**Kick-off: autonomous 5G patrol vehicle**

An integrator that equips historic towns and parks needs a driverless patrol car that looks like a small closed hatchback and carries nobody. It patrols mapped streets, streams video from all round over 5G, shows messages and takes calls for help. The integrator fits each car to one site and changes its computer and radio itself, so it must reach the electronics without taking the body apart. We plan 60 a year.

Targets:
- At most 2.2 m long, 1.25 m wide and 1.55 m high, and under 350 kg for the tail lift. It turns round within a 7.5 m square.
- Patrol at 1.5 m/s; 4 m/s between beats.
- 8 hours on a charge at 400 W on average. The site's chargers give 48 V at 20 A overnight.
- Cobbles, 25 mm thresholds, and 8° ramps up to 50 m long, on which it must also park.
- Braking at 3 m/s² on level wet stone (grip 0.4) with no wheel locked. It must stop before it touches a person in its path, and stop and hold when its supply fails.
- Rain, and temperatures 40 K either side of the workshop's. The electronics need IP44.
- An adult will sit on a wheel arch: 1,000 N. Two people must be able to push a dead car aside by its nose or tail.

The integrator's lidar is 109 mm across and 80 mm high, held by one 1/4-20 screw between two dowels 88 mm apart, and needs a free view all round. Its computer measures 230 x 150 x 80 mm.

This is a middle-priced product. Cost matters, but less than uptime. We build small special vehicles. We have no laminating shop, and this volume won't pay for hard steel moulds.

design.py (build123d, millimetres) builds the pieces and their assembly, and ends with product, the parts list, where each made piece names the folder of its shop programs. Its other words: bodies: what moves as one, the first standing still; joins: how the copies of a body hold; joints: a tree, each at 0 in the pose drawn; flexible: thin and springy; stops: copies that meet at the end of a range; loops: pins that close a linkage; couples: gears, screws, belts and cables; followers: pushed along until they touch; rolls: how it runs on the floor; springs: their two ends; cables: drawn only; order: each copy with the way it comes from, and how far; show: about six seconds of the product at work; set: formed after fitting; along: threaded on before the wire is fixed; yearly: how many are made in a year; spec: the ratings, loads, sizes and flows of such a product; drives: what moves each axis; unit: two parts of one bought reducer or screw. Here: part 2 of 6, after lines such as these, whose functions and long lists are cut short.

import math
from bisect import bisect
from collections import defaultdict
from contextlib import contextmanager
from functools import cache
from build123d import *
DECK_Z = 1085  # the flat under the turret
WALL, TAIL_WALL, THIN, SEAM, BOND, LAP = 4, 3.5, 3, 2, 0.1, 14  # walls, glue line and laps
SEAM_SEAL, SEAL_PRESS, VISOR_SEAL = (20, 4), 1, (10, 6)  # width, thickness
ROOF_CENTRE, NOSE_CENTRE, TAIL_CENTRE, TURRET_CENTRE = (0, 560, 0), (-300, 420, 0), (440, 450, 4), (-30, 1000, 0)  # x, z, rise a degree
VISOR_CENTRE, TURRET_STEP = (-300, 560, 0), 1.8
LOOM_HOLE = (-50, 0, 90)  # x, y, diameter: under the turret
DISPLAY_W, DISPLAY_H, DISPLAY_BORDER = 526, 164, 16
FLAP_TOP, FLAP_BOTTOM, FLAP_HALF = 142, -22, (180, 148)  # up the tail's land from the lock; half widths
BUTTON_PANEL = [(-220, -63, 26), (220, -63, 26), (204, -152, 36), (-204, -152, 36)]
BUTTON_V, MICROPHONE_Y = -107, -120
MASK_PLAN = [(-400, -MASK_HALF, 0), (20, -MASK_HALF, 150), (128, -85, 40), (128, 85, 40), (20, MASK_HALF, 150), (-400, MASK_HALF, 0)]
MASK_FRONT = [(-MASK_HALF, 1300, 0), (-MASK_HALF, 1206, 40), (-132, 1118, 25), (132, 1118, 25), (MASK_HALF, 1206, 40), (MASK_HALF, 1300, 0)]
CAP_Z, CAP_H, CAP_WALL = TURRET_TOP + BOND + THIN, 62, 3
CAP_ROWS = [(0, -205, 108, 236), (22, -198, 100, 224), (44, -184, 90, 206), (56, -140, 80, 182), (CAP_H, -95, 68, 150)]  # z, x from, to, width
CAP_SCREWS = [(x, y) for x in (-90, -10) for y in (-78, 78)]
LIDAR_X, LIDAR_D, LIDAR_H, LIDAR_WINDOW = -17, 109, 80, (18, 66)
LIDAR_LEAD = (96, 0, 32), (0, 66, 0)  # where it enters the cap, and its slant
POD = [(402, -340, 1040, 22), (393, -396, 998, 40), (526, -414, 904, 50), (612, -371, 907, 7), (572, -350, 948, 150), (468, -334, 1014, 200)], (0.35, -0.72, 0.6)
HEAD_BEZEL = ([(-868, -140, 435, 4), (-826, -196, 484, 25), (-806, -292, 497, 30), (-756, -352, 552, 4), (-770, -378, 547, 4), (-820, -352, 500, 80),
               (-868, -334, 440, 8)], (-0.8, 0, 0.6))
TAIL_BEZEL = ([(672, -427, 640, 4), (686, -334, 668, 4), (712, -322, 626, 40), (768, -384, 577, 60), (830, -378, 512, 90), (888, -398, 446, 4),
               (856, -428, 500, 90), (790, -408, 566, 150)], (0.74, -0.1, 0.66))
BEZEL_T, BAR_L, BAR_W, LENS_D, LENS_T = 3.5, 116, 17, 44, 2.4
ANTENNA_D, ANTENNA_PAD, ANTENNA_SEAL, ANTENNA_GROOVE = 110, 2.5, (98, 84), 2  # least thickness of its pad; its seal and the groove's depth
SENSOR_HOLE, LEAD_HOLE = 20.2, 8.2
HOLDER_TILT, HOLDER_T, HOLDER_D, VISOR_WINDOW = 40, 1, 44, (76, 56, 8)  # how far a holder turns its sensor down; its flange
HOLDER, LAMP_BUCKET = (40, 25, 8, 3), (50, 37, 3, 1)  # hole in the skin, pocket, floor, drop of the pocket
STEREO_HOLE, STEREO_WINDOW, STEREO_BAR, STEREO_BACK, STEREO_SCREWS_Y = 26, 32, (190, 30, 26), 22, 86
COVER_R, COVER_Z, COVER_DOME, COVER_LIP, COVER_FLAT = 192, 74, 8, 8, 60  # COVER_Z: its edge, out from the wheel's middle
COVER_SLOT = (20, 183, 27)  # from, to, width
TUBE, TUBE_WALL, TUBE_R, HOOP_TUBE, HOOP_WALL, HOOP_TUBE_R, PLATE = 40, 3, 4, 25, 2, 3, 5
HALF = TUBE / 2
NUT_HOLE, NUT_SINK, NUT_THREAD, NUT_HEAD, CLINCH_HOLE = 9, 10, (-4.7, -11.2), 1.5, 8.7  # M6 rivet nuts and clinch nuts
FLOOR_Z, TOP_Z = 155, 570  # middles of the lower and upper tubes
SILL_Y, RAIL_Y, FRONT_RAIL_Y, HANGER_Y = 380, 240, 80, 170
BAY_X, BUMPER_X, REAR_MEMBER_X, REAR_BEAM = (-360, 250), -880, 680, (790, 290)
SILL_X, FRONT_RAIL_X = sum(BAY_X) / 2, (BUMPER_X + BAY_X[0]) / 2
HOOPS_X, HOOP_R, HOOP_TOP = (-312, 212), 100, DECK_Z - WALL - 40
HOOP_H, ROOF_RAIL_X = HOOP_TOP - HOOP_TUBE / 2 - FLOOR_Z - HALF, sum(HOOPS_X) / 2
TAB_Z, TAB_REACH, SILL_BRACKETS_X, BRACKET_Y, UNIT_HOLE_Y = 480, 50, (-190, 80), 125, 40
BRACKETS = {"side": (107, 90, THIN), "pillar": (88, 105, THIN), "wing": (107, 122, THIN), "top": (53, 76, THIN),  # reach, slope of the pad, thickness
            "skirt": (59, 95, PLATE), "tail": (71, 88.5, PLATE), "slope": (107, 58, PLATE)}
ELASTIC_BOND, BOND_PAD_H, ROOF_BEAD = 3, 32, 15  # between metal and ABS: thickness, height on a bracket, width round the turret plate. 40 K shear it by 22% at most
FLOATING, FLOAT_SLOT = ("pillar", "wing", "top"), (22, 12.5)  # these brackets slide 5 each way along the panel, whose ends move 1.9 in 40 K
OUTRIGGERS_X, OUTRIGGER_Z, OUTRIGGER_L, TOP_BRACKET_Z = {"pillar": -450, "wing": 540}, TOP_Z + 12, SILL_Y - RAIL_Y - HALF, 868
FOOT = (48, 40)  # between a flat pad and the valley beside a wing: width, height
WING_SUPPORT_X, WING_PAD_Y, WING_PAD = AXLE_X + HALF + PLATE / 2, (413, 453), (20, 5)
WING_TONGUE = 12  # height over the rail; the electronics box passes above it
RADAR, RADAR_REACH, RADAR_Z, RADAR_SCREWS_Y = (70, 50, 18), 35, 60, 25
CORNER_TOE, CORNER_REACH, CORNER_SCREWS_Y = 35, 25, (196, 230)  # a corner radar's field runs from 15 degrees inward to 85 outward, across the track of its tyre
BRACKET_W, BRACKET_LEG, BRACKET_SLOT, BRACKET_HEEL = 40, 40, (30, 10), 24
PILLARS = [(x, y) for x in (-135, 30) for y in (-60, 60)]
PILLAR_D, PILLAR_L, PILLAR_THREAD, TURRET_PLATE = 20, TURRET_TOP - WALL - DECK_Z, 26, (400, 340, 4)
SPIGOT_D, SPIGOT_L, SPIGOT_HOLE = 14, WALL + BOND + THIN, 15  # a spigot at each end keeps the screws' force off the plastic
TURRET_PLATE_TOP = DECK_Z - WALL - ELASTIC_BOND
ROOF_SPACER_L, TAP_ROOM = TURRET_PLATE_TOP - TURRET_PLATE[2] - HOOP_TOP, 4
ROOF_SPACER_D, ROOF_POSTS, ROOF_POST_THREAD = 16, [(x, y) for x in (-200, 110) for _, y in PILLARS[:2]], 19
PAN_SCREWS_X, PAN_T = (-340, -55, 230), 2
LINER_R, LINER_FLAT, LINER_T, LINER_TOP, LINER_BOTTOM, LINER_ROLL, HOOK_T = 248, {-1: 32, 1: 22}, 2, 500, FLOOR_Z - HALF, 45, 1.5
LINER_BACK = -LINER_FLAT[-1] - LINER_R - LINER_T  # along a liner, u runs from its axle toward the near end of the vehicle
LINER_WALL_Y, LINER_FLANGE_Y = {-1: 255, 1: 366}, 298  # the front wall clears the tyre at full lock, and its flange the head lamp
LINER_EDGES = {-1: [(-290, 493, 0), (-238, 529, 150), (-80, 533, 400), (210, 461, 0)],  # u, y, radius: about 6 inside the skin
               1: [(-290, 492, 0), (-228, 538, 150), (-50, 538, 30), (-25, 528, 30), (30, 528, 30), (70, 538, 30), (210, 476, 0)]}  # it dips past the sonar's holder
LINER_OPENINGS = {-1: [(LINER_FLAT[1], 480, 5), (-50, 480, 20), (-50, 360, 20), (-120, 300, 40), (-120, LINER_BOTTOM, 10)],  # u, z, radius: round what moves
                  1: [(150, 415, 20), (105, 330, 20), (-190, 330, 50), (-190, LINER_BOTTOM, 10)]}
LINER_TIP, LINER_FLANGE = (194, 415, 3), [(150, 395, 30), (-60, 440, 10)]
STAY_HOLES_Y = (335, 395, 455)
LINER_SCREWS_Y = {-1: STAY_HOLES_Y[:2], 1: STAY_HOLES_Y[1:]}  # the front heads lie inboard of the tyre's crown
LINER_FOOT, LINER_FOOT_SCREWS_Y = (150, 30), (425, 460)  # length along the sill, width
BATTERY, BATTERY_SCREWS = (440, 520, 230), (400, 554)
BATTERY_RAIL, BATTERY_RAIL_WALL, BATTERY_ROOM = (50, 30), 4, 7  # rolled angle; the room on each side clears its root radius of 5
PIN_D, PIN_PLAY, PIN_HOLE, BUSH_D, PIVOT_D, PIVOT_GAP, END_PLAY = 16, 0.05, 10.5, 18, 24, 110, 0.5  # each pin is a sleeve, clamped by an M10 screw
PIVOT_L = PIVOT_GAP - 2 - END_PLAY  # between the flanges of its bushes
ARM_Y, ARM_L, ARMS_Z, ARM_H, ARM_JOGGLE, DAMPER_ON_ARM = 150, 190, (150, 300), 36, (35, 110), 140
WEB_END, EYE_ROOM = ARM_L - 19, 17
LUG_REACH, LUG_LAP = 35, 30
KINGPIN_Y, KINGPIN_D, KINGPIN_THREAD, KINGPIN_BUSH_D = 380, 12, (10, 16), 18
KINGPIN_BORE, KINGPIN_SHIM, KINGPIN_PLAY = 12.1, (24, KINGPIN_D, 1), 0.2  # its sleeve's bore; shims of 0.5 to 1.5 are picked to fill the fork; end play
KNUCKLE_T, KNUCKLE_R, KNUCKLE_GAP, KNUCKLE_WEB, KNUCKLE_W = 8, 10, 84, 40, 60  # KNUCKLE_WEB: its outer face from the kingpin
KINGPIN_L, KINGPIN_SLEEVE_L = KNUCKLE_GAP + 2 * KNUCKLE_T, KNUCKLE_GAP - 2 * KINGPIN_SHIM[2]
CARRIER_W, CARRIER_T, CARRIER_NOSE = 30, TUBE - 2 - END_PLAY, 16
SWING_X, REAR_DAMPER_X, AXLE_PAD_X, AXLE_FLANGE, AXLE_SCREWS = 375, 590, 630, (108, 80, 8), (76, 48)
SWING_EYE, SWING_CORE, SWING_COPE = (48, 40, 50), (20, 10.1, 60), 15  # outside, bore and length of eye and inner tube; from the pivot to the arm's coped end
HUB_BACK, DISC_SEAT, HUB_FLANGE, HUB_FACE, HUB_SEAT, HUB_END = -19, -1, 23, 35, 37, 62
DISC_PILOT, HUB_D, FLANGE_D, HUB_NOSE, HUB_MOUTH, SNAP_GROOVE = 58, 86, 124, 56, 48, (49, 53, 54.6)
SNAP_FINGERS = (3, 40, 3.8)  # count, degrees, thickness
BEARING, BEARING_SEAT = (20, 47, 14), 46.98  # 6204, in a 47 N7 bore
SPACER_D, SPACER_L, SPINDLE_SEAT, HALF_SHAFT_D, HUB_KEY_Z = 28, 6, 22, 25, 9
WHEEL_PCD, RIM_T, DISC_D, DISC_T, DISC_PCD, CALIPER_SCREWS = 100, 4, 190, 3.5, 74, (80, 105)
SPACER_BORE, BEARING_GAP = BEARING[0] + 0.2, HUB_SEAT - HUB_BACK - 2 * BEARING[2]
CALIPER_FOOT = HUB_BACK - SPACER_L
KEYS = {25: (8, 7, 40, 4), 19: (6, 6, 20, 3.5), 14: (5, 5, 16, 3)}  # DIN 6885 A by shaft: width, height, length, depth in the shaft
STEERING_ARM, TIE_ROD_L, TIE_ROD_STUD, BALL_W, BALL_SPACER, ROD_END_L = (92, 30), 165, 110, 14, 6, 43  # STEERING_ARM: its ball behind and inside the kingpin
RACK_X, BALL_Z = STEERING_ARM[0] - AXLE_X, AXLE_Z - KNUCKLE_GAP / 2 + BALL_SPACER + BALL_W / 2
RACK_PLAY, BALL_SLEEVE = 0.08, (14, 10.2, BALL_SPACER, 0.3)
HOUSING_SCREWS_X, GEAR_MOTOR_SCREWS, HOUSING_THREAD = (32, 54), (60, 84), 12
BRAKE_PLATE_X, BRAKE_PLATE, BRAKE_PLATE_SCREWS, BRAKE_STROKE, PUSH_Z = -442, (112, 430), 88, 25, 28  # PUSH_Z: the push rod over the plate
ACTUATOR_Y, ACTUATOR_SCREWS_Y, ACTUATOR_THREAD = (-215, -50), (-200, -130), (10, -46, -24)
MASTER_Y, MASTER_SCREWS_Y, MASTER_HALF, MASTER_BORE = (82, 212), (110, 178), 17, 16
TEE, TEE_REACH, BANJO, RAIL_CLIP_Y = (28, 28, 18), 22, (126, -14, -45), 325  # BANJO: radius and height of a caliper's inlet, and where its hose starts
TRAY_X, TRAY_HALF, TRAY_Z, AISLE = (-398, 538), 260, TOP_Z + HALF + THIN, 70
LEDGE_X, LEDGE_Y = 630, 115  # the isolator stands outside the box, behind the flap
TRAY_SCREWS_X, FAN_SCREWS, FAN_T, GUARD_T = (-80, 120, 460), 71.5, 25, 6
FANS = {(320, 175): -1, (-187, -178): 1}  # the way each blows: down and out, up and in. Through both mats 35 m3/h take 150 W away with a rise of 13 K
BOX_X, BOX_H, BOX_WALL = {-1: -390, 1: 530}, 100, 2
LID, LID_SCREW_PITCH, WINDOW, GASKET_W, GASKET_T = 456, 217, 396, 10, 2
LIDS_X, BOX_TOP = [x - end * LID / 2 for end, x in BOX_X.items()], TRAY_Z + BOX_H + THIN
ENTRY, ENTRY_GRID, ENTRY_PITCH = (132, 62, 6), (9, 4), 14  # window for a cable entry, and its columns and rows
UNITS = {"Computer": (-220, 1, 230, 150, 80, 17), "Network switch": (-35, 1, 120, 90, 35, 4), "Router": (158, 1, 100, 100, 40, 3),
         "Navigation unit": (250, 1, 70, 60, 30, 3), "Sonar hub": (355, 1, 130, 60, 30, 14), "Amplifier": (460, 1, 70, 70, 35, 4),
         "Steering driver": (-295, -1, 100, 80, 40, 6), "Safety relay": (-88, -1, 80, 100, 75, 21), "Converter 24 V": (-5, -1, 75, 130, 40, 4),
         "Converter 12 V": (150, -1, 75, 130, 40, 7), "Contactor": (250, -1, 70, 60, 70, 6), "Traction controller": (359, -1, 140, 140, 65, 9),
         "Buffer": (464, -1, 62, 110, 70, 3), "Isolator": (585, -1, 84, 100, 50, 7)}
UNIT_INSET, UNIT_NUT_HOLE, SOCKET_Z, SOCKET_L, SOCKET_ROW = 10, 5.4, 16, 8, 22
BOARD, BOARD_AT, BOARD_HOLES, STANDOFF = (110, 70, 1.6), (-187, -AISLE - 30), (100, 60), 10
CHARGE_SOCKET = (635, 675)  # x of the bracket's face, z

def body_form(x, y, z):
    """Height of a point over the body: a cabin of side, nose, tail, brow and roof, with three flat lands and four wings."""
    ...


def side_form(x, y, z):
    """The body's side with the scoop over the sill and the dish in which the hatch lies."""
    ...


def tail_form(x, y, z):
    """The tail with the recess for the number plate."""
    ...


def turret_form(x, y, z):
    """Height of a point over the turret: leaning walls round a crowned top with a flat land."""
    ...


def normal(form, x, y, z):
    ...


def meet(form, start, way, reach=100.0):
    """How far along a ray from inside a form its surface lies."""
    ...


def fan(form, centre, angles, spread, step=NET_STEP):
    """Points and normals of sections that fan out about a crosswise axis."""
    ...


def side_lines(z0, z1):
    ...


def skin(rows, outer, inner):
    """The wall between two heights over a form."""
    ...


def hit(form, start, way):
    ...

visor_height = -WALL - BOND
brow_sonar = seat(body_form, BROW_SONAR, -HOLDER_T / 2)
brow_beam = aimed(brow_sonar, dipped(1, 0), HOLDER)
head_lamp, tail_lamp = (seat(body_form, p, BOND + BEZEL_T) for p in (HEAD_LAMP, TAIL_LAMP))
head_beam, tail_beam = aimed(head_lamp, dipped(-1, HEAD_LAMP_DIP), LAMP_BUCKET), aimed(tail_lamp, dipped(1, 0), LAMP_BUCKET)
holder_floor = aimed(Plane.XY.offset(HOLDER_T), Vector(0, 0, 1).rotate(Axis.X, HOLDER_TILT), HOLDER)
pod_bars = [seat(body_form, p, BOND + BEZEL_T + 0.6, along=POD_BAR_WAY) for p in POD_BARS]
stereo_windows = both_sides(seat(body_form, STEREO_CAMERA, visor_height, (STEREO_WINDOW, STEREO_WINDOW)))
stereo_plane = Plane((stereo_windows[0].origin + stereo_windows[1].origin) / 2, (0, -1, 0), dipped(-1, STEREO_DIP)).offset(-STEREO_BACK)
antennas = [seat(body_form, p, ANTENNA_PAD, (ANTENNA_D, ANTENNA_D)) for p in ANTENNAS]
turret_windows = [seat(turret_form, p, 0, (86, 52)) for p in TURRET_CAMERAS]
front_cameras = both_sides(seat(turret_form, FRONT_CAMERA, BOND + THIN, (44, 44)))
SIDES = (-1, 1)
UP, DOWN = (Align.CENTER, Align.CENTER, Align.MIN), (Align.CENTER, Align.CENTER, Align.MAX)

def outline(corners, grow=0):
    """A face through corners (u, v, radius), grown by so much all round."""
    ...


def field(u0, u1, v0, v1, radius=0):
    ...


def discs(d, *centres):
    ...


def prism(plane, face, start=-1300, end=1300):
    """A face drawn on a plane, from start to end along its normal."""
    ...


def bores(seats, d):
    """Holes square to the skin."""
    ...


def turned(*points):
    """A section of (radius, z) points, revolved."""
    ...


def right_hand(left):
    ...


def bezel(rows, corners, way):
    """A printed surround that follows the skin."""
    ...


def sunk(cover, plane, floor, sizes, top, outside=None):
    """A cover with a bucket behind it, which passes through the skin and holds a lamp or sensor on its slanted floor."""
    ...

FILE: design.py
def make_sonar_holder():
    """It turns a sonar down from the sloping skin until it looks level, or up to 11 degrees below."""
    return sunk(rounds((HOLDER_D, 0, HOLDER_T)), Plane.XY, holder_floor, HOLDER, 0)


def make_dark_sonar_holder():
    return make_sonar_holder()


@cache
def make_left_brow_holder():
    """Its flange follows the round of the brow, and its sonar looks straight back."""
    rows = fan(body_form, ROOF_CENTRE, (21, 30), (-17, -9))
    with BuildPart() as flange:
        add(skin(rows, BOND + HOLDER_T, BOND))
        add(prism(brow_sonar, discs(HOLDER_D, (0, 0)), -20, 20), mode=Mode.INTERSECT)
    return sunk(flange.part, brow_sonar, brow_beam, HOLDER, -THIN, skin(rows, 20, BOND + HOLDER_T / 2))


def make_right_brow_holder():
    return right_hand(make_left_brow_holder())


def antenna_pad(plane, angles):
    """Shaped to the roof and bonded to it all over; its top is the flat land that the antenna seals on."""
    with BuildPart() as pad:
        add(prism(plane, discs(ANTENNA_D + 2, (0, 0)) - discs(SENSOR_HOLE, (0, 0)), -8, 0))
        add(skin(fan(body_form, ROOF_CENTRE, angles, (-8, 8)), BOND / 2, -20), mode=Mode.SUBTRACT)
    return pad.part


def make_front_antenna_pad():
    return antenna_pad(antennas[0], (128, 142))


def make_rear_antenna_pad():
    return antenna_pad(antennas[1], (44, 60))


def make_antenna_seal():
    outside, inside = ANTENNA_SEAL
    return plate(THIN, discs(outside, (0, 0)), discs(inside, (0, 0)))


def make_camera_holder():
    """The oblong window low in the visor; its camera looks at the road."""
    width, height, corner = VISOR_WINDOW
    return sunk(plate(HOLDER_T, field(-width / 2, width / 2, -height / 2, height / 2, corner)), Plane.XY, holder_floor, HOLDER, 0)


STEREO_LENSES, STEREO_SCREWS = ([(s * y, 0) for s in SIDES] for y in (abs(stereo_windows[0].origin.Y), STEREO_SCREWS_Y))


def make_stereo_holder():
    """A wedge, bonded behind the visor."""
    half = STEREO_BAR[0] / 2
    with BuildPart() as holder:
        add(prism(stereo_plane, field(-half, half, -18, 18, 6), 0, STEREO_BACK + 10))
        add(skin(fan(body_form, VISOR_CENTRE, (127, 140), (-16, 16)), 20, visor_height - THIN - BOND), mode=Mode.SUBTRACT)
        add(prism(stereo_plane, discs(STEREO_HOLE, *STEREO_LENSES), -1, 60) + prism(stereo_plane, discs(3.3, *STEREO_SCREWS), -1, 11), mode=Mode.SUBTRACT)
    return holder.part


def make_stereo_window():
    return plate(THIN, discs(STEREO_WINDOW, (0, 0)))


@cache
def make_left_shoulder_pod():
    with BuildPart() as pod:
        add(bezel(fan(body_form, ROOF_CENTRE, (26, 55), (-38, -23)), *POD))
        with BuildSketch(*pod_bars):  # flat plinths for the light bars
            SlotOverall(BAR_L + 2, BAR_W + 2)
        extrude(amount=-BEZEL_T)
        add(bores(pod_bars, LEAD_HOLE), mode=Mode.SUBTRACT)
    return pod.part


def make_right_shoulder_pod():
    return right_hand(make_left_shoulder_pod())


def head_lamp_lines():
    return fan(body_form, NOSE_CENTRE, (159, 183), (-43, -9))


def tail_lamp_lines():
    return fan(tail_form, TAIL_CENTRE, (-3, 28), (-60, -37))


@cache
def make_left_head_bezel():
    return sunk(bezel(head_lamp_lines(), *HEAD_BEZEL), head_lamp, head_beam, LAMP_BUCKET, 2)


def make_right_head_bezel():
    return right_hand(make_left_head_bezel())


@cache
def make_left_tail_bezel():
    return sunk(bezel(tail_lamp_lines(), *TAIL_BEZEL), tail_lamp, tail_beam, LAMP_BUCKET, 1)


def make_right_tail_bezel():
    return right_hand(make_left_tail_bezel())


def lens(rows, beam):
    """A clear cover that follows the surround and shuts the lamp's bucket."""
    with BuildPart() as part:
        add(skin(rows, 2 * BOND + BEZEL_T + LENS_T, 2 * BOND + BEZEL_T))
        add(prism(beam, discs(LENS_D, (0, 0)), -20, 90), mode=Mode.INTERSECT)
        add(skin(rows, 2 * BOND + BEZEL_T + LENS_T / 2, 0) & prism(beam, discs(LAMP_BUCKET[1], (0, 0)), -20, 90)[0], mode=Mode.SUBTRACT)
    return part.part


@cache
def make_left_head_lens():
    return lens(head_lamp_lines(), head_beam)


def make_right_head_lens():
    return right_hand(make_left_head_lens())


@cache
def make_left_tail_lens():
    return lens(tail_lamp_lines(), tail_beam)


def make_right_tail_lens():
    return right_hand(make_left_tail_lens())


def make_display_frame():
    with BuildPart() as frame:
        with BuildSketch():
            RectangleRounded(DISPLAY_W, DISPLAY_H, 10)
            RectangleRounded(DISPLAY_W - 2 * DISPLAY_BORDER, DISPLAY_H - 2 * DISPLAY_BORDER, 5, mode=Mode.SUBTRACT)
        extrude(amount=THIN)
    return frame.part


def make_display_window():
    with BuildPart() as window:
        with BuildSketch():
            RectangleRounded(DISPLAY_W - 2 * DISPLAY_BORDER - BOND, DISPLAY_H - 2 * DISPLAY_BORDER - BOND, 5)  # cemented all round in its frame
        extrude(amount=THIN)
    return window.part


def make_flap():
    (wide, narrow), top, bottom = (h - SEAM for h in FLAP_HALF), FLAP_TOP - SEAM, FLAP_BOTTOM + 2 * SEAM
    with BuildPart() as flap:
        extrude(outline([(-wide, top, 10), (wide, top, 10), (narrow, bottom, 40), (-narrow, bottom, 40)]), amount=WALL, dir=(0, 0, 1))
        with BuildSketch():  # double-D hole of a 19 mm cam lock
            Circle(19.2 / 2)
            Rectangle(16.2, 20, mode=Mode.INTERSECT)
        extrude(amount=WALL, mode=Mode.SUBTRACT)
    return flap.part


def make_lock_keeper():
    """The flap shuts on it, and the lock's cam turns in behind it."""
    with BuildPart() as keeper:
        with BuildSketch():
            RectangleRounded(60, 30, 4)
        extrude(amount=12)
    return keeper.part


def make_button_panel():
    with BuildPart() as panel:
        extrude(outline(BUTTON_PANEL), amount=THIN, dir=(0, 0, 1))
        with Locations((0, BUTTON_V)):
            Hole(22.3 / 2)  # IEC 60947-5-1 panel hole
        with Locations((MICROPHONE_Y, BUTTON_V)):
            Hole(3 / 2)
    return panel.part


# ---------------------------------------------------------------- turret

def turret_lines():
    return fan(turret_form, TURRET_CENTRE, (9, 171), (-76, 76), TURRET_STEP)


def turret_top_holes():
    return prism(Plane.XY, discs(SPIGOT_HOLE, *PILLARS)) + prism(Plane.XY, discs(4.5, *CAP_SCREWS)) + prism(Plane.XY, discs(SENSOR_HOLE, LOOM_HOLE[:2]))


def make_turret_housing():
    with BuildPart() as housing:
        add(skin(turret_lines(), 0, -WALL))
        add(prism(Plane.XZ, field(-400, 400, 900, DECK_Z + SEAM)), mode=Mode.SUBTRACT)
        add(bores(turret_windows + front_cameras, SENSOR_HOLE) + turret_top_holes(), mode=Mode.SUBTRACT)
    return housing.part


def make_turret_mask():
    """The dark front window, which runs on over the top."""
    with BuildPart() as mask:
        add(skin(fan(turret_form, TURRET_CENTRE, (50, 162), (-44, 44), TURRET_STEP), BOND + THIN, BOND))
        add(prism(Plane.XY, outline(MASK_PLAN))[0] & prism(Plane.YZ, outline(MASK_FRONT))[0], mode=Mode.INTERSECT)
        add(bores(front_cameras, SENSOR_HOLE) + turret_top_holes(), mode=Mode.SUBTRACT)
    return mask.part


def make_turret_gasket():
    ways = [(math.cos(k * math.pi / 36), math.sin(k * math.pi / 36), 0) for k in range(72)]
    start = (TURRET_CENTRE[0], 0, DECK_Z)
    with BuildPart() as gasket:
        with BuildSketch():
            for inset, mode in ((0, Mode.ADD), (14, Mode.SUBTRACT)):
                with BuildLine():
                    Spline([Vector(start[0], 0) + Vector(way) * (meet(turret_form, start, way) - inset) for way in ways], periodic=True)
                make_face(mode=mode)
        extrude(amount=THIN)
    return gasket.part


def make_camera_bezel():
    with BuildPart() as part:
        with BuildSketch():
            RectangleRounded(86, 52, 23)
            Circle(SENSOR_HOLE / 2, mode=Mode.SUBTRACT)
        extrude(amount=THIN)
    return part.part


def cap_body(wall):
    with BuildPart() as body:
        for z, x0, x1, width in CAP_ROWS:
            with BuildSketch(Plane.XY.offset(z - wall * z / CAP_H)):
                with Locations(((x0 + x1) / 2, 0)):
                    RectangleRounded(x1 - x0 - 2 * wall, width - 2 * wall, 0.46 * width - wall)
        loft()
    return body.part


def make_turret_cap():
    with BuildPart() as cap:
        add(cap_body(0))
        add(cap_body(CAP_WALL), mode=Mode.SUBTRACT)
        split(bisect_by=Plane.XY.offset(SEAM))  # the rim stands on its gasket, the bosses on the mask
        with Locations(*CAP_SCREWS):
            Cylinder(6, CAP_H - 6, align=UP)
            Cylinder(3.3 / 2, 18, align=UP, mode=Mode.SUBTRACT)
        with Locations((LIDAR_X, 0, CAP_H - 1)):  # pad under the lidar
            Cylinder(LIDAR_D / 2, 5, align=DOWN)
        with Locations((LIDAR_X, 0, CAP_H)):  # 1/4-20 screw and two dowels, 88 apart
            Hole(6.8 / 2)
            with GridLocations(0, 88, 1, 2):
                Cylinder(3.7 / 2, 4, align=UP)
        with Locations(Location(*LIDAR_LEAD)):
            Cylinder(LEAD_HOLE / 2, 30, mode=Mode.SUBTRACT)
    return cap.part


def make_cap_gasket():
    _, x0, x1, width = CAP_ROWS[0]
    outer, inner = (field(x0 + k, x1 - k, k - width / 2, width / 2 - k, 0.46 * width - k) for k in (0, GASKET_W))
    return plate(THIN, outer, inner)


def cover_body(wall, lip=COVER_LIP):
    """A shallow dome with a flat middle and a drafted lip; its edge lies on z = 0."""
    edge = COVER_R - wall
    with BuildPart() as body:
        with BuildSketch(Plane.XZ) as section:
            with BuildLine():
                Polyline((edge - 1, -wall), (edge - 1 + 0.1 * (lip - wall), -lip), (0, -lip), (0, COVER_DOME - wall), (COVER_FLAT, COVER_DOME - wall))
                TangentArc((COVER_FLAT, COVER_DOME - wall), (edge - 1, -wall), tangent=(1, 0))
            make_face()
            fillet(section.vertices().sort_by_distance((edge - 1, -wall, 0))[0], 7 - wall)
        revolve(axis=Axis.Z)
    return body.part


def cover_slot():
    start, end, width = COVER_SLOT
    return outline([(start, -width / 2, 13), (end, -width / 2, 4), (end, width / 2, 4), (start, width / 2, 13)])


def make_wheel_cover():
    with BuildPart() as cover:
        add(cover_body(0))
        add(cover_body(THIN), mode=Mode.SUBTRACT)
        add(prism(Plane.XY, cover_slot()), mode=Mode.SUBTRACT)  # it reaches the valve, and fingers pull the cover off by it
    return cover.part


def make_cover_boss():
    """Bonded inside the cover. A pilot in the hub's mouth takes knocks."""
    top, r, (z0, z1, groove), (count, arc, thickness) = COVER_Z + COVER_DOME - THIN - 0.1, HUB_NOSE / 2 + 0.15, SNAP_GROOVE, SNAP_FINGERS
    barb, pilot = groove / 2 + 0.2, HUB_MOUTH / 2 - 0.15
    with BuildPart() as finger:
        with BuildSketch(Plane.XZ):
            Polygon((r, top), (r, z1 + 0.1), (barb, z1 - 0.85), (barb, z0 + 2), (r, z0), (r + thickness, z0), (r + thickness, top), align=None)
        revolve(axis=Axis.Z, revolution_arc=arc)
    with BuildPart() as boss:
        add(turned((0, top), (38, top), (38, top - 3), (r - 1, top - 3), (r - 1, HUB_END), (pilot, HUB_END), (pilot, HUB_END - 4), (pilot - 1, HUB_END - 6),
                   (pilot - 3, HUB_END - 6), (pilot - 3, top - 3), (0, top - 3)))
        with PolarLocations(0, count):
            add(finger.part)
    return boss.part


# ---------------------------------------------------------------- frame: sawn tube and laser-cut plate, MIG welded

def tube(length, holes=(), size=TUBE, wall=TUBE_WALL, corner=TUBE_R):
    """Square tube along x. Holes are (x, upper or lower wall, diameter); those for rivet nuts are sunk for their heads."""
    with BuildPart() as part:
        with BuildSketch(Plane.YZ):
            RectangleRounded(size, size, corner)
            RectangleRounded(size - 2 * wall, size - 2 * wall, corner - wall, mode=Mode.SUBTRACT)
        extrude(amount=length / 2, both=True)
        for x, side, d in holes:
            with Locations((x, 0, side * size / 2)):
                Cylinder(d / 2, 4 * wall, mode=Mode.SUBTRACT)
                if d == NUT_HOLE:
                    Cone(NUT_SINK / 2 - side, NUT_SINK / 2 + side, 2, mode=Mode.SUBTRACT)
    return part.part


TRAILING_ARM_L = AXLE_PAD_X - AXLE_FLANGE[2] - SWING_X - SWING_COPE
TRAILING_ARM_X = SWING_X + SWING_COPE + TRAILING_ARM_L / 2
VENT = [(0, -1, 4)]
TUBES = {
    "sill": (BAY_X[1] - BAY_X[0] + TUBE, [(x - SILL_X, 1, NUT_HOLE) for x in SILL_BRACKETS_X] + [(x - SILL_X, -1, NUT_HOLE) for x in PAN_SCREWS_X]),
    "floor_member": (2 * SILL_Y - TUBE, [(0, -1, NUT_HOLE)]),  # a drain; turned up, it takes the nut of the brake tee
    "cross_member": (2 * RAIL_Y - TUBE, [(s * y, side, NUT_HOLE) for y, side in ((UNIT_HOLE_Y, 1), (BRACKET_Y, -1)) for s in SIDES]),
    "bumper_beam": (2 * CORNER_SCREWS_Y[1] + TUBE, [(s * y, 1, NUT_HOLE) for y in (UNIT_HOLE_Y, *CORNER_SCREWS_Y) for s in SIDES] + [(s * BRACKET_Y, -1, NUT_HOLE) for s in SIDES]),
    "post": (TOP_Z - FLOOR_Z - TUBE, [(0, 1, NUT_HOLE)]),
    "upper_rail": (2 * REAR_MEMBER_X + TUBE, [(x, 1, NUT_HOLE) for x in TRAY_SCREWS_X]),
    "front_rail": (BAY_X[0] - BUMPER_X - TUBE, [(RACK_X + x - FRONT_RAIL_X, 1, NUT_HOLE) for x in HOUSING_SCREWS_X]
                   + [(BRAKE_PLATE_X + s * BRAKE_PLATE_SCREWS / 2 - FRONT_RAIL_X, 1, NUT_HOLE) for s in SIDES]),
    "trailing_arm": (TRAILING_ARM_L, [(0, 1, NUT_HOLE), *VENT]),
    "roof_rail": (HOOPS_X[1] - HOOPS_X[0] - HOOP_TUBE, [(x - ROOF_RAIL_X, *hole) for x, _ in PILLARS[::2] for hole in ((1, 8.5), (-1, 14))],
                  HOOP_TUBE, HOOP_WALL, HOOP_TUBE_R),  # the screws' heads pass the lower wall
}


def make_sill():
    return tube(*TUBES["sill"])


def make_floor_member():
    return tube(*TUBES["floor_member"])


def make_cross_member():
    return tube(*TUBES["cross_member"])


def make_bumper_beam():
    return tube(*TUBES["bumper_beam"])


def make_post():
    return tube(*TUBES["post"])


def make_upper_rail():
    return tube(*TUBES["upper_rail"])


def make_front_rail():
    return tube(*TUBES["front_rail"])


def make_trailing_arm():
    with BuildPart() as arm:
        add(tube(*TUBES["trailing_arm"]))
        with Locations(Location((-TRAILING_ARM_L / 2 - SWING_COPE, 0, 0), (90, 0, 0))):
            Hole(SWING_EYE[0] / 2)
    return arm.part


def make_roof_rail():
    return tube(*TUBES["roof_rail"])


def make_hoop():
    with BuildPart() as hoop:
        with BuildLine(Plane.YZ):
            FilletPolyline((-SILL_Y, 0), (-SILL_Y, HOOP_H), (SILL_Y, HOOP_H), (SILL_Y, 0), radius=HOOP_R)
        with BuildSketch():
            with Locations((0, -SILL_Y)):
                RectangleRounded(HOOP_TUBE, HOOP_TUBE, HOOP_TUBE_R)
                RectangleRounded(HOOP_TUBE - 2 * HOOP_WALL, HOOP_TUBE - 2 * HOOP_WALL, HOOP_TUBE_R - HOOP_WALL, mode=Mode.SUBTRACT)
        sweep()
    return hoop.part


BATTERY_RAIL_HOLE = BATTERY_RAIL_WALL + (BATTERY[0] - BATTERY_SCREWS[0]) / 2 + BATTERY_ROOM
BATTERY_RAIL_NUTS = [(s * y, BATTERY_RAIL_HOLE) for s in SIDES for y in (BATTERY_SCREWS[1] / 2, RAIL_CLIP_Y)]


def make_battery_rail():
    # The root radius is left out
    with BuildPart() as rail:
        with BuildSketch(Plane.YZ):
            Rectangle(BATTERY_RAIL[0], BATTERY_RAIL_WALL, align=Align.MIN)
            Rectangle(BATTERY_RAIL_WALL, BATTERY_RAIL[1], align=Align.MIN)
        extrude(amount=SILL_Y + HALF, both=True)
        with Locations(*BATTERY_RAIL_NUTS):
            Hole(CLINCH_HOLE / 2)
    return rail.part


def plate(thickness, face, *holes):
    with BuildPart() as part:
        with BuildSketch():
            add(face)
            for hole in holes:
                add(hole, mode=Mode.SUBTRACT)
        extrude(amount=thickness, dir=(0, 0, 1))
    return part.part


def corners(length, width, x=0, y=0):
    return [(x + a * length / 2, y + b * width / 2) for a in SIDES for b in SIDES]


def make_bulkhead():
    """It straddles the front rails and carries the pivots of all four wishbones."""
    notches = [field(s * FRONT_RAIL_Y - HALF - 0.1, s * FRONT_RAIL_Y + HALF + 0.1, 0, FLOOR_Z + HALF, 2.5) for s in SIDES]
    return plate(PLATE, field(-ARM_Y - 22, ARM_Y + 22, ARMS_Z[0] - 22, ARMS_Z[1] + 22, 20), *notches,
                 field(-100, 100, 202, 285, 25), discs(PIN_HOLE, *[(s * ARM_Y, z) for s in SIDES for z in ARMS_Z]))


def make_damper_lug():
    return plate(PLATE, outline([(-HALF, -LUG_REACH - LUG_LAP, 2), (HALF, -LUG_REACH - LUG_LAP, 2), (HALF, HALF, 18), (-HALF, HALF, 18)]), discs(PIN_HOLE, (0, 0)))


def make_swing_lug():
    root = BAY_X[1] + TUBE + HALF - SWING_X
    return plate(PLATE, outline([(root - 25, -32, 2), (root + 10, -32, 40), (HALF, -HALF, 16), (HALF, HALF, 16), (root + 10, 32, 40), (root - 25, 32, 2)]),
                 field(root - TUBE, root, -HALF - 0.1, HALF + 0.1, 2.5), discs(PIN_HOLE, (0, 0)))


def make_hanger():
    (x, z), top = REAR_BEAM, TOP_Z - HALF
    return plate(PLATE, outline([(x - HALF, z + HALF, 0), (x + HALF, z + HALF, 0), (x + HALF, z + 60, 60), (REAR_MEMBER_X + HALF, top, 0),
                                 (REAR_MEMBER_X - HALF, top, 0), (REAR_MEMBER_X - HALF, top - 40, 60)]))


def make_hoop_tab():
    half = HOOP_TUBE / 2
    return plate(PLATE, outline([(0, -half, 0), (TAB_REACH + 18, -half, 4), (TAB_REACH + 18, half, 4), (0, half, 0)]), discs(CLINCH_HOLE, (TAB_REACH, 0)))


def make_outrigger():
    """It carries an end of a side panel."""
    half = HOOP_TUBE / 2
    return plate(PLATE, outline([(0, -half, 0), (OUTRIGGER_L + 18, -half, 4), (OUTRIGGER_L + 18, half, 4), (0, half, 0)]), discs(CLINCH_HOLE, (OUTRIGGER_L, 0)))


def wing_support(end):
    """A web on the upper rail, beside the liner's stay. It bears someone who sits on the wing, and its tongue is welded on top of the rail."""
    (y0, y1), root, top = WING_PAD_Y, RAIL_Y + HALF, TOP_Z + HALF
    tip = root - TUBE + TUBE_R
    depth = (TAIL_WALL if end > 0 else WALL) + WING_PAD[1] - SEAL_PRESS
    under_pad = lambda *p: body_form(*(Vector(p) + normal(body_form, *p) * depth))
    crest = [(y, hit(under_pad, (end * (WING_SUPPORT_X + PLATE / 2), y, 450), (0, 0, 1)).Z) for y in (y0, (y0 + y1) / 2, y1)]
    with BuildSketch() as web_plate:
        with BuildLine():
            ThreePointArc(crest)
            Polyline(crest[-1], (y1, LINER_TOP + 1), (root, LINER_TOP + 1), (root, top), (tip, top), (tip, top + WING_TONGUE), (root, top + WING_TONGUE),
                     (root + 20, top - TUBE_R), (y0 - 12, min(crest[0][1], top - TUBE_R)), crest[0])
        make_face()
    return plate(PLATE, web_plate.sketch)


def make_front_wing_support():
    return wing_support(-1)


def make_rear_wing_support():
    return wing_support(1)


def make_axle_flange():
    """It is faced after welding, square to the arm."""
    width, height, thickness = AXLE_FLANGE
    return plate(thickness, field(-width / 2, width / 2, -height / 2, height / 2, 12), discs(11, *corners(*AXLE_SCREWS)))


def make_belly_pan():
    return plate(PAN_T, field(BAY_X[0] - HALF, BAY_X[1] + HALF, -SILL_Y - HALF, SILL_Y + HALF, 10),
                 discs(8, *[(x, s * SILL_Y) for x in PAN_SCREWS_X for s in SIDES]), discs(10, *corners(300, 600, SILL_X)))


def turret_plate_outline(inset=0):
    (length, width, _), x = TURRET_PLATE, LOOM_HOLE[0]
    return field(x - length / 2 + inset, x + length / 2 - inset, inset - width / 2, width / 2 - inset, 50 - inset)


def make_turret_plate():
    return plate(TURRET_PLATE[2], turret_plate_outline(), discs(9, *PILLARS, *ROOF_POSTS), discs(LOOM_HOLE[2], LOOM_HOLE[:2]))


def make_roof_bond():
    return plate(ELASTIC_BOND, turret_plate_outline(), turret_plate_outline(ROOF_BEAD))


def make_brake_plate():
    length, width = BRAKE_PLATE
    return plate(PLATE, field(-length / 2, length / 2, -width / 2, width / 2, 10), discs(7, *corners(BRAKE_PLATE_SCREWS, 2 * FRONT_RAIL_Y)),
                 discs(9, *[(0, y) for y in ACTUATOR_SCREWS_Y + MASTER_SCREWS_Y]))


def unit_place(name):
    x, side, _, depth, *_ = UNITS[name]
    return Location((x, side * ((LEDGE_Y if x > TRAY_X[1] else AISLE) + depth / 2), TRAY_Z), (0, 0, 90 - 90 * side))


def unit_feet(name):
    _, _, length, depth, *_ = UNITS[name]
    return corners(length - 2 * UNIT_INSET, min(depth - 4 * UNIT_INSET, 84))[::1 if length * depth > 15000 else 3]

UNIT_SCREWS = [tuple((unit_place(name) * Pos(*foot)).position)[:2] for name in UNITS for foot in unit_feet(name)]
FAN_HOLES = [hole for fan in FANS for hole in corners(FAN_SCREWS, FAN_SCREWS, *fan)]


def make_tray():
    (front, rear), ledge = TRAY_X, 5 - LEDGE_Y
    edge = outline([(front, -TRAY_HALF, 12), (LEDGE_X, -TRAY_HALF, 12), (LEDGE_X, ledge, 5), (rear, ledge, 12), (rear, TRAY_HALF, 12), (front, TRAY_HALF, 12)])
    return plate(THIN, edge, discs(8, *[(x, s * RAIL_Y) for x in TRAY_SCREWS_X for s in SIDES]),
                 discs(UNIT_NUT_HOLE, *UNIT_SCREWS), discs(4.5, *FAN_HOLES), discs(3.4, *corners(*BOARD_HOLES, *BOARD_AT)), discs(76, *FANS))


def lid_screws(x):
    return [(x + a * LID_SCREW_PITCH, b * LID_SCREW_PITCH) for a in (-1, 0, 1) for b in (-1, 0, 1) if a or b]


def square(size, radius, x=0):
    return field(x - size / 2, x + size / 2, -size / 2, size / 2, radius)


def make_box_top():
    return plate(THIN, field(BOX_X[-1] - 4, BOX_X[1] + 4, -LID / 2 - 4, LID / 2 + 4, 8), *[square(WINDOW, 12, x) for x in LIDS_X],
                 *[discs(NUT_HOLE, *lid_screws(x)) for x in LIDS_X])


def make_box_lid():
    """It passes between the hoops and out through a hatch."""
    return plate(THIN, square(LID, 8), discs(7, *lid_screws(0)))


def make_lid_gasket():
    return plate(GASKET_T, square(WINDOW + 2 + 2 * GASKET_W, 13 + GASKET_W), square(WINDOW + 2, 13))


def make_body_board():
    """Switches lamps and fans on orders from the CAN bus."""
    length, width, thickness = BOARD
    return plate(thickness, field(-length / 2, length / 2, -width / 2, width / 2), discs(3.2, *corners(*BOARD_HOLES)))


def sleeve(outside, bore, length, edge=0.5):
    with BuildPart() as part:
        Cylinder(outside / 2, length, align=UP)
        Hole(bore / 2)
        if edge:
            chamfer(part.edges().filter_by(GeomType.CIRCLE), edge)
    return part.part


def make_roof_spacer():
    return sleeve(ROOF_SPACER_D, 9, ROOF_SPACER_L)


def make_roof_post():
    """The roof is screwed to four of these, so that it stays when the turret comes off."""
    with BuildPart() as post:
        Cylinder(ROOF_SPACER_D / 2, ROOF_SPACER_L, align=UP)
        chamfer(post.edges().filter_by(GeomType.CIRCLE), 0.5)
        with Locations((0, 0, ROOF_SPACER_L)):
            Hole(8 / 2, ROOF_POST_THREAD)
            Hole(6.8 / 2, ROOF_POST_THREAD + TAP_ROOM)
    return post.part


def make_turret_pillar():
    with BuildPart() as pillar:
        Cylinder(PILLAR_D / 2, PILLAR_L, align=UP)
        chamfer(pillar.edges().filter_by(GeomType.CIRCLE), 0.5)
        Cylinder(SPIGOT_D / 2, PILLAR_L + SPIGOT_L, align=UP)
        Cylinder(SPIGOT_D / 2, DECK_Z - TURRET_PLATE_TOP, align=DOWN)
        ends = pillar.edges().sort_by(Axis.Z)
        chamfer([ends[0], ends[-1]], 0.5)
        with Locations((0, 0, TURRET_PLATE_TOP - DECK_Z), (0, 0, PILLAR_L + SPIGOT_L)):
            Cylinder(8 / 2, 2 * PILLAR_THREAD, mode=Mode.SUBTRACT)
            Cylinder(6.8 / 2, 2 * (PILLAR_THREAD + TAP_ROOM), mode=Mode.SUBTRACT)
    return pillar.part


# ---------------------------------------------------------------- bent pieces

def strip(points, thickness, radius, width):
    """Sheet that is bent along a middle line of (x, z) points, with that inside radius."""
    with BuildPart() as part:
        with BuildSketch(Plane.XZ):
            with BuildLine():
                FilletPolyline(*points, radius=radius + thickness / 2)
            trace(line_width=thickness)
        extrude(amount=width / 2, both=True)
    return part.part


def polar(length, angle, start=(0, 0)):
    return start[0] + length * math.cos(math.radians(angle)), start[1] + length * math.sin(math.radians(angle))


def bracket_line(kind):
    reach, slope, thickness = BRACKETS[kind]
    corner = (reach, -thickness / 2)
    return [(-BRACKET_HEEL, -thickness / 2), corner, polar(BRACKET_LEG, 180 - slope, corner)], thickness, thickness + 1


def bracket_pad(kind):
    """The middle of the face that is bonded."""
    (_, corner, _), thickness, _ = bracket_line(kind)
    slope = BRACKETS[kind][1]
    (x, z), (out, rise) = polar(BRACKET_LEG - BOND_PAD_H / 2, 180 - slope, corner), polar(1, 90 - slope)
    return Plane((x, 0, z), (0, 1, 0), (out, 0, rise)).offset(thickness / 2)


def make_bond_pad():
    return plate(ELASTIC_BOND, field(-BRACKET_W / 2, BRACKET_W / 2, -BOND_PAD_H / 2, BOND_PAD_H / 2))


def bracket(kind):
    """Its pad is bonded to a body panel, and its slotted foot is screwed to the frame."""
    with BuildPart() as part:
        add(strip(*bracket_line(kind), BRACKET_W))
        with BuildSketch():
            if kind in FLOATING:
                SlotOverall(*FLOAT_SLOT, rotation=90)
            else:
                SlotOverall(*BRACKET_SLOT)
        extrude(amount=-PLATE, mode=Mode.SUBTRACT)
    return part.part


def make_side_bracket():
    return bracket("side")


def make_pillar_bracket():
    return bracket("pillar")


def make_wing_bracket():
    return bracket("wing")


def make_top_bracket():
    return bracket("top")


@cache
def bracket_foot(kind):
    """Flat behind for the bracket's pad, and shaped to the left side panel in front; bonded to both."""
    width, height = FOOT
    place = bracket_place(kind, side_form, (OUTRIGGERS_X[kind], -SILL_Y, OUTRIGGER_Z), -Y, -Z, WALL)
    with BuildPart() as foot:
        add(prism(Plane(place * Location(bracket_pad(kind))), field(-width / 2, width / 2, -height / 2, height / 2, 4), ELASTIC_BOND, ELASTIC_BOND + 13))
        add(skin(side_lines(490, 640), 16, -WALL - BOND / 2), mode=Mode.SUBTRACT)
    return foot.part


def make_left_pillar_foot():
    return bracket_foot("pillar")


def make_right_pillar_foot():
    return right_hand(make_left_pillar_foot())


def make_left_wing_foot():
    return bracket_foot("wing")


def make_right_wing_foot():
    return right_hand(make_left_wing_foot())


def make_skirt_bracket():
    return bracket("skirt")


def make_tail_bracket():
    return bracket("tail")


def make_slope_bracket():
    return bracket("slope")


def liner_points():
    """Up from the sill, over the tyre, and a little way down beyond it."""
    run, z = (LINER_R + LINER_T / 2) * math.tan(math.radians(LINER_ROLL / 2)), LINER_TOP - LINER_T / 2
    back, corner = LINER_BACK + LINER_T / 2, (LINER_FLAT[1] + run, z)
    return [(back, LINER_BOTTOM), (back, z), corner, polar(run + 4, -LINER_ROLL, corner)]


STAY_LINE = [(RAIL_Y + HALF + THIN / 2, TOP_Z + 10), (RAIL_Y + HALF + THIN / 2, LINER_TOP + THIN / 2), (STAY_HOLES_Y[-1] + 15, LINER_TOP + THIN / 2)], THIN, 4
LINER_LINE = liner_points(), LINER_T, LINER_R
LINER_FOOT_LINE = [(-LINER_FOOT[0], SILL_Y + HALF + THIN / 2), (-THIN / 2, SILL_Y + HALF + THIN / 2), (-THIN / 2, LINER_FOOT_SCREWS_Y[1] + 15)], THIN, 4
SOCKET_LINE = [(REAR_MEMBER_X + HALF, TRAY_Z - THIN / 2), (CHARGE_SOCKET[0] - THIN / 2, TRAY_Z - THIN / 2), (CHARGE_SOCKET[0] - THIN / 2, CHARGE_SOCKET[1] + 36)], THIN, 4
HOOK_LINE = [(-30, -HOOK_T / 2), (0, -HOOK_T / 2), polar(20, -45, (0, -HOOK_T / 2))], HOOK_T, 2
RADAR_LINE = [(-15, THIN / 2), (RADAR_REACH, THIN / 2), (RADAR_REACH, RADAR_Z + RADAR[1] / 2)], THIN, 4
CORNER_LINE = [(-32, THIN / 2), (CORNER_REACH, THIN / 2), (CORNER_REACH, RADAR_Z + RADAR[1] / 2)], THIN, 4
BOX_HALF = (BOX_X[1] - BOX_X[-1]) / 2
BOX_LINE = [(BOX_HALF - BOX_WALL / 2, BOX_WALL - LID / 2), (BOX_HALF - BOX_WALL / 2, (LID - BOX_WALL) / 2), (-BOX_HALF, (LID - BOX_WALL) / 2)], BOX_WALL, 3
CHEEK_STEP = PIVOT_GAP / 2 - 12 - HALF
CHEEK_LINE = [(-ARM_H / 2, CHEEK_STEP), (ARM_JOGGLE[0], CHEEK_STEP), (ARM_JOGGLE[1], 0), (ARM_L + ARM_H / 2, 0)], PLATE, PLATE
KNUCKLE_LINE = [(x, s * (KNUCKLE_GAP + KNUCKLE_T) / 2) for s in SIDES for x in (KNUCKLE_WEB - KNUCKLE_T / 2, -60)[::s]], KNUCKLE_T, KNUCKLE_R


def make_liner_stay():
    with BuildPart() as stay:
        add(strip(*STAY_LINE, TUBE))
        with Locations(*[(y, 0, LINER_TOP) for y in STAY_HOLES_Y]):
            Hole(NUT_HOLE / 2)
            Cone(NUT_SINK / 2 + 1, NUT_SINK / 2 - 1, 2, mode=Mode.SUBTRACT)
    return stay.part


def wheel_liner(end, side):
    """A rolled band from the wheel house's inner wall out to the skin, screwed on at its crown and at its foot."""
    points, thickness, radius = LINER_LINE
    edge, wall_y = LINER_EDGES[end], LINER_WALL_Y[end]
    inner = [(edge[-1][0], wall_y, 0)] if end > 0 else [(edge[-1][0], LINER_FLANGE_Y, 0), (90, LINER_FLANGE_Y, 20), (30, wall_y, 20)]
    trim = prism(Plane.XY, outline([*edge, *inner, (edge[0][0], wall_y, 0)]))[0]
    with BuildPart() as liner:
        with BuildLine(Plane.XZ, mode=Mode.PRIVATE) as middle:
            FilletPolyline(*points, radius=radius + thickness / 2)
        thicken([(Face.extrude(line, (0, 600, 0)) & trim).face() for line in middle.line.edges()], thickness / 2, both=True)
        add(prism(Plane.XY, discs(7, *[(0, y) for y in LINER_SCREWS_Y[end]])), mode=Mode.SUBTRACT)
        add(prism(Plane.YZ, discs(9, *[(y, FLOOR_Z) for y in LINER_FOOT_SCREWS_Y])), mode=Mode.SUBTRACT)
        if side != end:
            mirror(about=Plane.XZ, mode=Mode.REPLACE)
    return liner.part


def make_left_front_wheel_liner():
    return wheel_liner(-1, -1)


def make_right_front_wheel_liner():
    return wheel_liner(-1, 1)


def make_left_rear_wheel_liner():
    return wheel_liner(1, -1)


def make_right_rear_wheel_liner():
    return wheel_liner(1, 1)


def liner_wall(*lower_edge):
    """A plate that is welded under the inner edge of a liner, and reaches down to these corners."""
    run, top = LINER_R * math.tan(math.radians(LINER_ROLL / 2)), LINER_TOP - LINER_T
    back, corner = LINER_BACK + LINER_T, (LINER_FLAT[1] + run, top)
    (u0, _, _), (u1, _, _) = lower_edge[0], lower_edge[-1]
    with BuildSketch() as wall:
        add(outline([(back, 0, 0), (back, top, LINER_R), (*corner, LINER_R), (*polar(500, -LINER_ROLL, corner), 0)]))
        add(outline([(u0, LINER_TOP, 0), *lower_edge, (u1, LINER_TOP, 0)]), mode=Mode.INTERSECT)
    return plate(LINER_T, wall.sketch)


def make_front_liner_wall():
    return liner_wall(*LINER_OPENINGS[-1], (LINER_BACK, LINER_BOTTOM, 0))


def make_front_liner_flange():
    return liner_wall(LINER_TIP, *LINER_FLANGE)


def make_rear_liner_wall():
    return liner_wall(LINER_TIP, *LINER_OPENINGS[1], (LINER_BACK, LINER_BOTTOM, 0))


def make_liner_foot():
    return bored(strip(*LINER_FOOT_LINE, LINER_FOOT[1]), prism(Plane.YZ, discs(CLINCH_HOLE, *[(0, y) for y in LINER_FOOT_SCREWS_Y])))


def make_socket_bracket():
    with BuildPart() as part:
        add(strip(*SOCKET_LINE, 2 * UNIT_HOLE_Y + 24))
        with Locations((REAR_MEMBER_X, 0, TRAY_Z)), GridLocations(0, 2 * UNIT_HOLE_Y, 1, 2):
            Hole(7 / 2)
        add(prism(Plane.YZ, discs(28.4, (0, CHARGE_SOCKET[1]))), mode=Mode.SUBTRACT)
    return part.part


def radar_bracket(line, width, holes):
    with BuildPart() as part:
        add(strip(*line, width))
        add(prism(Plane.XY, discs(7, *holes)), mode=Mode.SUBTRACT)
        add(prism(Plane.YZ, discs(4.5, *[(s * RADAR_SCREWS_Y, RADAR_Z) for s in SIDES])), mode=Mode.SUBTRACT)
    return part.part


def make_radar_bracket():
    return radar_bracket(RADAR_LINE, 2 * UNIT_HOLE_Y + 24, [(0, s * UNIT_HOLE_Y) for s in SIDES])


def make_corner_bracket():
    """Two of its three holes toe it out, to the left or to the right."""
    inner, outer = CORNER_SCREWS_Y
    return radar_bracket(CORNER_LINE, RADAR[0] + 10, [(0, 0), *[polar(outer - inner, s * (90 + CORNER_TOE)) for s in SIDES]])


def make_box_wall():
    """One end and one side of the electronics box."""
    with BuildPart() as wall:
        add(strip(*BOX_LINE, BOX_H))
        with BuildSketch(Plane.ZY):
            RectangleRounded(*ENTRY)
        extrude(amount=-BOX_HALF, mode=Mode.SUBTRACT)
    return wall.part


def make_hatch_hook():
    """Its ramp slides down behind the opening's edge and draws the hatch onto its seal."""
    return strip(*HOOK_LINE, 30)


# ---------------------------------------------------------------- suspension and hubs

def make_wishbone_cheek():
    with BuildPart() as cheek:
        add(strip(*CHEEK_LINE, ARM_H + 2))
        with BuildSketch():
            with Locations((ARM_L / 2, 0)):
                RectangleRounded(ARM_L + ARM_H, ARM_H, 16)
            Circle((PIVOT_D + 0.2) / 2, mode=Mode.SUBTRACT)
            with Locations((DAMPER_ON_ARM, 0), (ARM_L, 0)):
                Circle(PIN_HOLE / 2, mode=Mode.SUBTRACT)
        extrude(amount=TUBE, both=True, mode=Mode.INTERSECT)
    return cheek.part


def web(end):
    """It is welded between the cheeks of a wishbone, and takes the forces of braking and of a kerb."""
    inside = HALF - 0.1
    half = [(PIVOT_D / 2, inside + CHEEK_STEP, 4), (ARM_JOGGLE[0] - 0.4, inside + CHEEK_STEP, PLATE), (ARM_JOGGLE[1] - 0.4, inside, 2 * PLATE), (end, inside, 1)]
    return plate(PLATE, outline([(x, -y, r) for x, y, r in half] + half[::-1]))


def make_lower_web():
    return web(WEB_END)


def make_upper_web():
    return web(DAMPER_ON_ARM - EYE_ROOM)


def make_wishbone_bridge():
    """It ties the upper cheeks beyond the damper's eye."""
    return plate(PLATE, field(DAMPER_ON_ARM + EYE_ROOM, WEB_END, 0.1 - HALF, HALF - 0.1, 1))


def make_pivot_tube():
    return sleeve(PIVOT_D, BUSH_D, PIVOT_L)


def make_swing_eye():
    return sleeve(*SWING_EYE)


def make_pivot_sleeve():
    """Its screw clamps it between two plates, and the bushes turn on it."""
    return sleeve(PIN_D - PIN_PLAY, PIN_HOLE, PIVOT_GAP)


def make_eye_sleeve():
    return sleeve(PIN_D - PIN_PLAY, PIN_HOLE, TUBE)


def make_kingpin_sleeve():
    """The kingpin's nut clamps it and a shim at each end in the fork, so that only the bushes turn."""
    return sleeve(PIN_D - PIN_PLAY, KINGPIN_BORE, KINGPIN_SLEEVE_L)


TONGUE_X, TONGUE_H, CARRIER_H = KINGPIN_Y - ARM_Y - ARM_L, KINGPIN_SLEEVE_L - 2 - KINGPIN_PLAY, ARMS_Z[1] - ARMS_Z[0] + CARRIER_W


def carrier_outline():
    half = [(-CARRIER_W / 2, -CARRIER_H / 2, 12), (CARRIER_W / 2, -CARRIER_H / 2, 12), (CARRIER_W / 2, -60, 0), (6, -56, 6.5), (6, -TONGUE_H / 2, 6.5),
            (TONGUE_X + CARRIER_NOSE, -TONGUE_H / 2, 2)]
    return outline(half + [(x, -y, r) for x, y, r in half[::-1]])


def make_carrier():
    """The upright between the wishbones; its tongue carries the kingpin's bushes."""
    with BuildPart() as carrier:
        extrude(carrier_outline(), amount=CARRIER_T / 2, both=True)
        with GridLocations(0, ARMS_Z[1] - ARMS_Z[0], 1, 2):
            Hole(BUSH_D / 2)
        with Locations(Location((TONGUE_X, 0, 0), (90, 0, 0))):
            Hole(KINGPIN_BUSH_D / 2)
        chamfer(carrier.edges().filter_by(GeomType.CIRCLE).filter_by(lambda e: e.is_closed), 1)
    return carrier.part


@cache
def make_left_knuckle():
    """x points outward and y to the rear. The lower flange runs on as the steering arm, the web as the caliper's ear."""
    (back, inward), half, out = STEERING_ARM, KNUCKLE_W / 2, KNUCKLE_WEB + 1
    nose = [(out, -half, 0), (10, -half, 20), (-21, -14, 16), (-21, 14, 12)]
    arm = [(-6, 26, 8), (-6, 44, 20), (-inward - 14, back - 14, 14), (-inward - 14, back + 15, 14), (-inward + 10, back + 15, 14), (18, 50, 20), (18, half, 4)]
    with BuildPart() as knuckle:
        extrude(outline(nose + [(10, half, 20), (out, half, 0)]), amount=60, dir=(0, 0, 1))
        extrude(outline(nose + arm + [(out, half, 0)]), amount=60, dir=(0, 0, -1))
        add(prism(Plane.YZ, field(-CALIPER_SCREWS[1] - 15, 0, -20, 20, 10), 0, out))
        add(strip(*KNUCKLE_LINE, 300), mode=Mode.INTERSECT)
        Hole(KINGPIN_D / 2)
        with Locations((-inward, back)):
            Hole(BALL_SLEEVE[1] / 2)
        add(prism(Plane.YZ, discs(SPINDLE_SEAT, (0, 0))) + prism(Plane.YZ, discs(9, *[(-r, 0) for r in CALIPER_SCREWS])), mode=Mode.SUBTRACT)
    return knuckle.part


def make_right_knuckle():
    return right_hand(make_left_knuckle())


SPINDLE_HEAD, SPINDLE_THREAD = CALIPER_FOOT - KNUCKLE_T, (HUB_SEAT + SPACER_L, 66)


def spindle_section():
    seat, r, (start, end) = SPINDLE_SEAT / 2 + 0.02, BEARING[0] / 2, SPINDLE_THREAD
    return [(0, SPINDLE_HEAD - 4), (14.5, SPINDLE_HEAD - 4), (15, SPINDLE_HEAD - 3.5), (15, SPINDLE_HEAD), (seat, SPINDLE_HEAD), (seat, CALIPER_FOOT - 1.5),
            (r, CALIPER_FOOT - 0.5), (r, start - 5), (r - 1, start - 4), (6.5, start - 4), (6.5, start), (8, start), (8, end - 1.5), (6.5, end), (0, end)]


def make_spindle():
    """Pressed through the knuckle from inside; its M16 nut clamps spacers and inner rings."""
    return turned(*spindle_section())


def make_bearing_spacer():
    return sleeve(SPACER_D, SPACER_BORE, BEARING_GAP)


def make_spindle_collar():
    return sleeve(SPACER_D, SPACER_BORE, SPACER_L)


HUB_OUTSIDE = [(DISC_PILOT / 2 - 1, HUB_BACK), (DISC_PILOT / 2, HUB_BACK + 1), (DISC_PILOT / 2, DISC_SEAT), (HUB_D / 2, DISC_SEAT), (HUB_D / 2, HUB_FLANGE),
               (FLANGE_D / 2, HUB_FLANGE), (FLANGE_D / 2, HUB_FACE), (HUB_NOSE / 2, HUB_FACE), (HUB_NOSE / 2, HUB_END - 1), (HUB_NOSE / 2 - 1, HUB_END)]
FRONT_BORE = [(HUB_MOUTH / 2, HUB_END), (HUB_MOUTH / 2, HUB_SEAT + 1), (BEARING_SEAT / 2, HUB_SEAT), (BEARING_SEAT / 2, HUB_SEAT - BEARING[2]), (20.5, HUB_SEAT - BEARING[2]),
              (20.5, HUB_BACK + BEARING[2]), (BEARING_SEAT / 2, HUB_BACK + BEARING[2]), (BEARING_SEAT / 2, HUB_BACK + 0.5), (BEARING_SEAT / 2 + 0.5, HUB_BACK)]
REAR_BORE = [(HUB_MOUTH / 2, HUB_END), (HUB_MOUTH / 2, HUB_SEAT), (HALF_SHAFT_D / 2, HUB_SEAT), (HALF_SHAFT_D / 2, HUB_BACK + 0.5), (HALF_SHAFT_D / 2 + 0.5, HUB_BACK)]
WHEEL_BOLTS, DISC_SCREWS = ([polar(pcd / 2, start + 90 * k) for k in range(4)] for pcd, start in ((WHEEL_PCD, 45), (DISC_PCD, 0)))
DISC_THREAD = 12


def hub(bore):
    """Its flange takes a 4 x 100 wheel on M12 x 1.5 cone bolts."""
    z0, z1, groove = SNAP_GROOVE
    with BuildPart() as part:
        add(turned(*HUB_OUTSIDE, *bore))
        add(turned((groove / 2, z0), (HUB_NOSE, z0), (HUB_NOSE, z1), (groove / 2, z1)), mode=Mode.SUBTRACT)
        add(prism(Plane.XY, discs(12, *WHEEL_BOLTS)) + prism(Plane.XY, discs(6, *DISC_SCREWS), DISC_SEAT, DISC_SEAT + DISC_THREAD), mode=Mode.SUBTRACT)
        add(prism(Plane.XY, discs(5, *DISC_SCREWS), DISC_SEAT, DISC_SEAT + DISC_THREAD + TAP_ROOM), mode=Mode.SUBTRACT)
    return part.part


def keyway_top(d):
    return d / 2 - KEYS[d][3] + KEYS[d][1] + 0.3


def keyway(d):
    return prism(Plane.XY, field(0, keyway_top(d), -KEYS[d][0] / 2, KEYS[d][0] / 2))


def key_place(d, z):
    return Location(Plane((d / 2 - KEYS[d][3], 0, z), (0, 0, 1), (1, 0, 0)))


def key(d):
    width, height, length, _ = KEYS[d]
    with BuildPart() as part:
        with BuildSketch():
            SlotOverall(length, width)
        extrude(amount=height)
    return part.part


def make_front_hub():
    return hub(FRONT_BORE)


def make_rear_hub():
    with BuildPart() as part:
        add(hub(REAR_BORE))
        add(keyway(HALF_SHAFT_D), mode=Mode.SUBTRACT)
    return part.part


def make_brake_disc():
    """Both faces are ground after hardening, parallel within 0.02."""
    return plate(DISC_T, discs(DISC_D, (0, 0)), discs(DISC_PILOT + 0.3, (0, 0)), discs(6.6, *DISC_SCREWS),
                 discs(18, *[polar(58, 30 * k) for k in range(12)]), discs(6, *[polar(78 + 8 * (k % 2), 15 * k) for k in range(24)]))


# ---------------------------------------------------------------- steering gear

PRESSURE = math.radians(20)
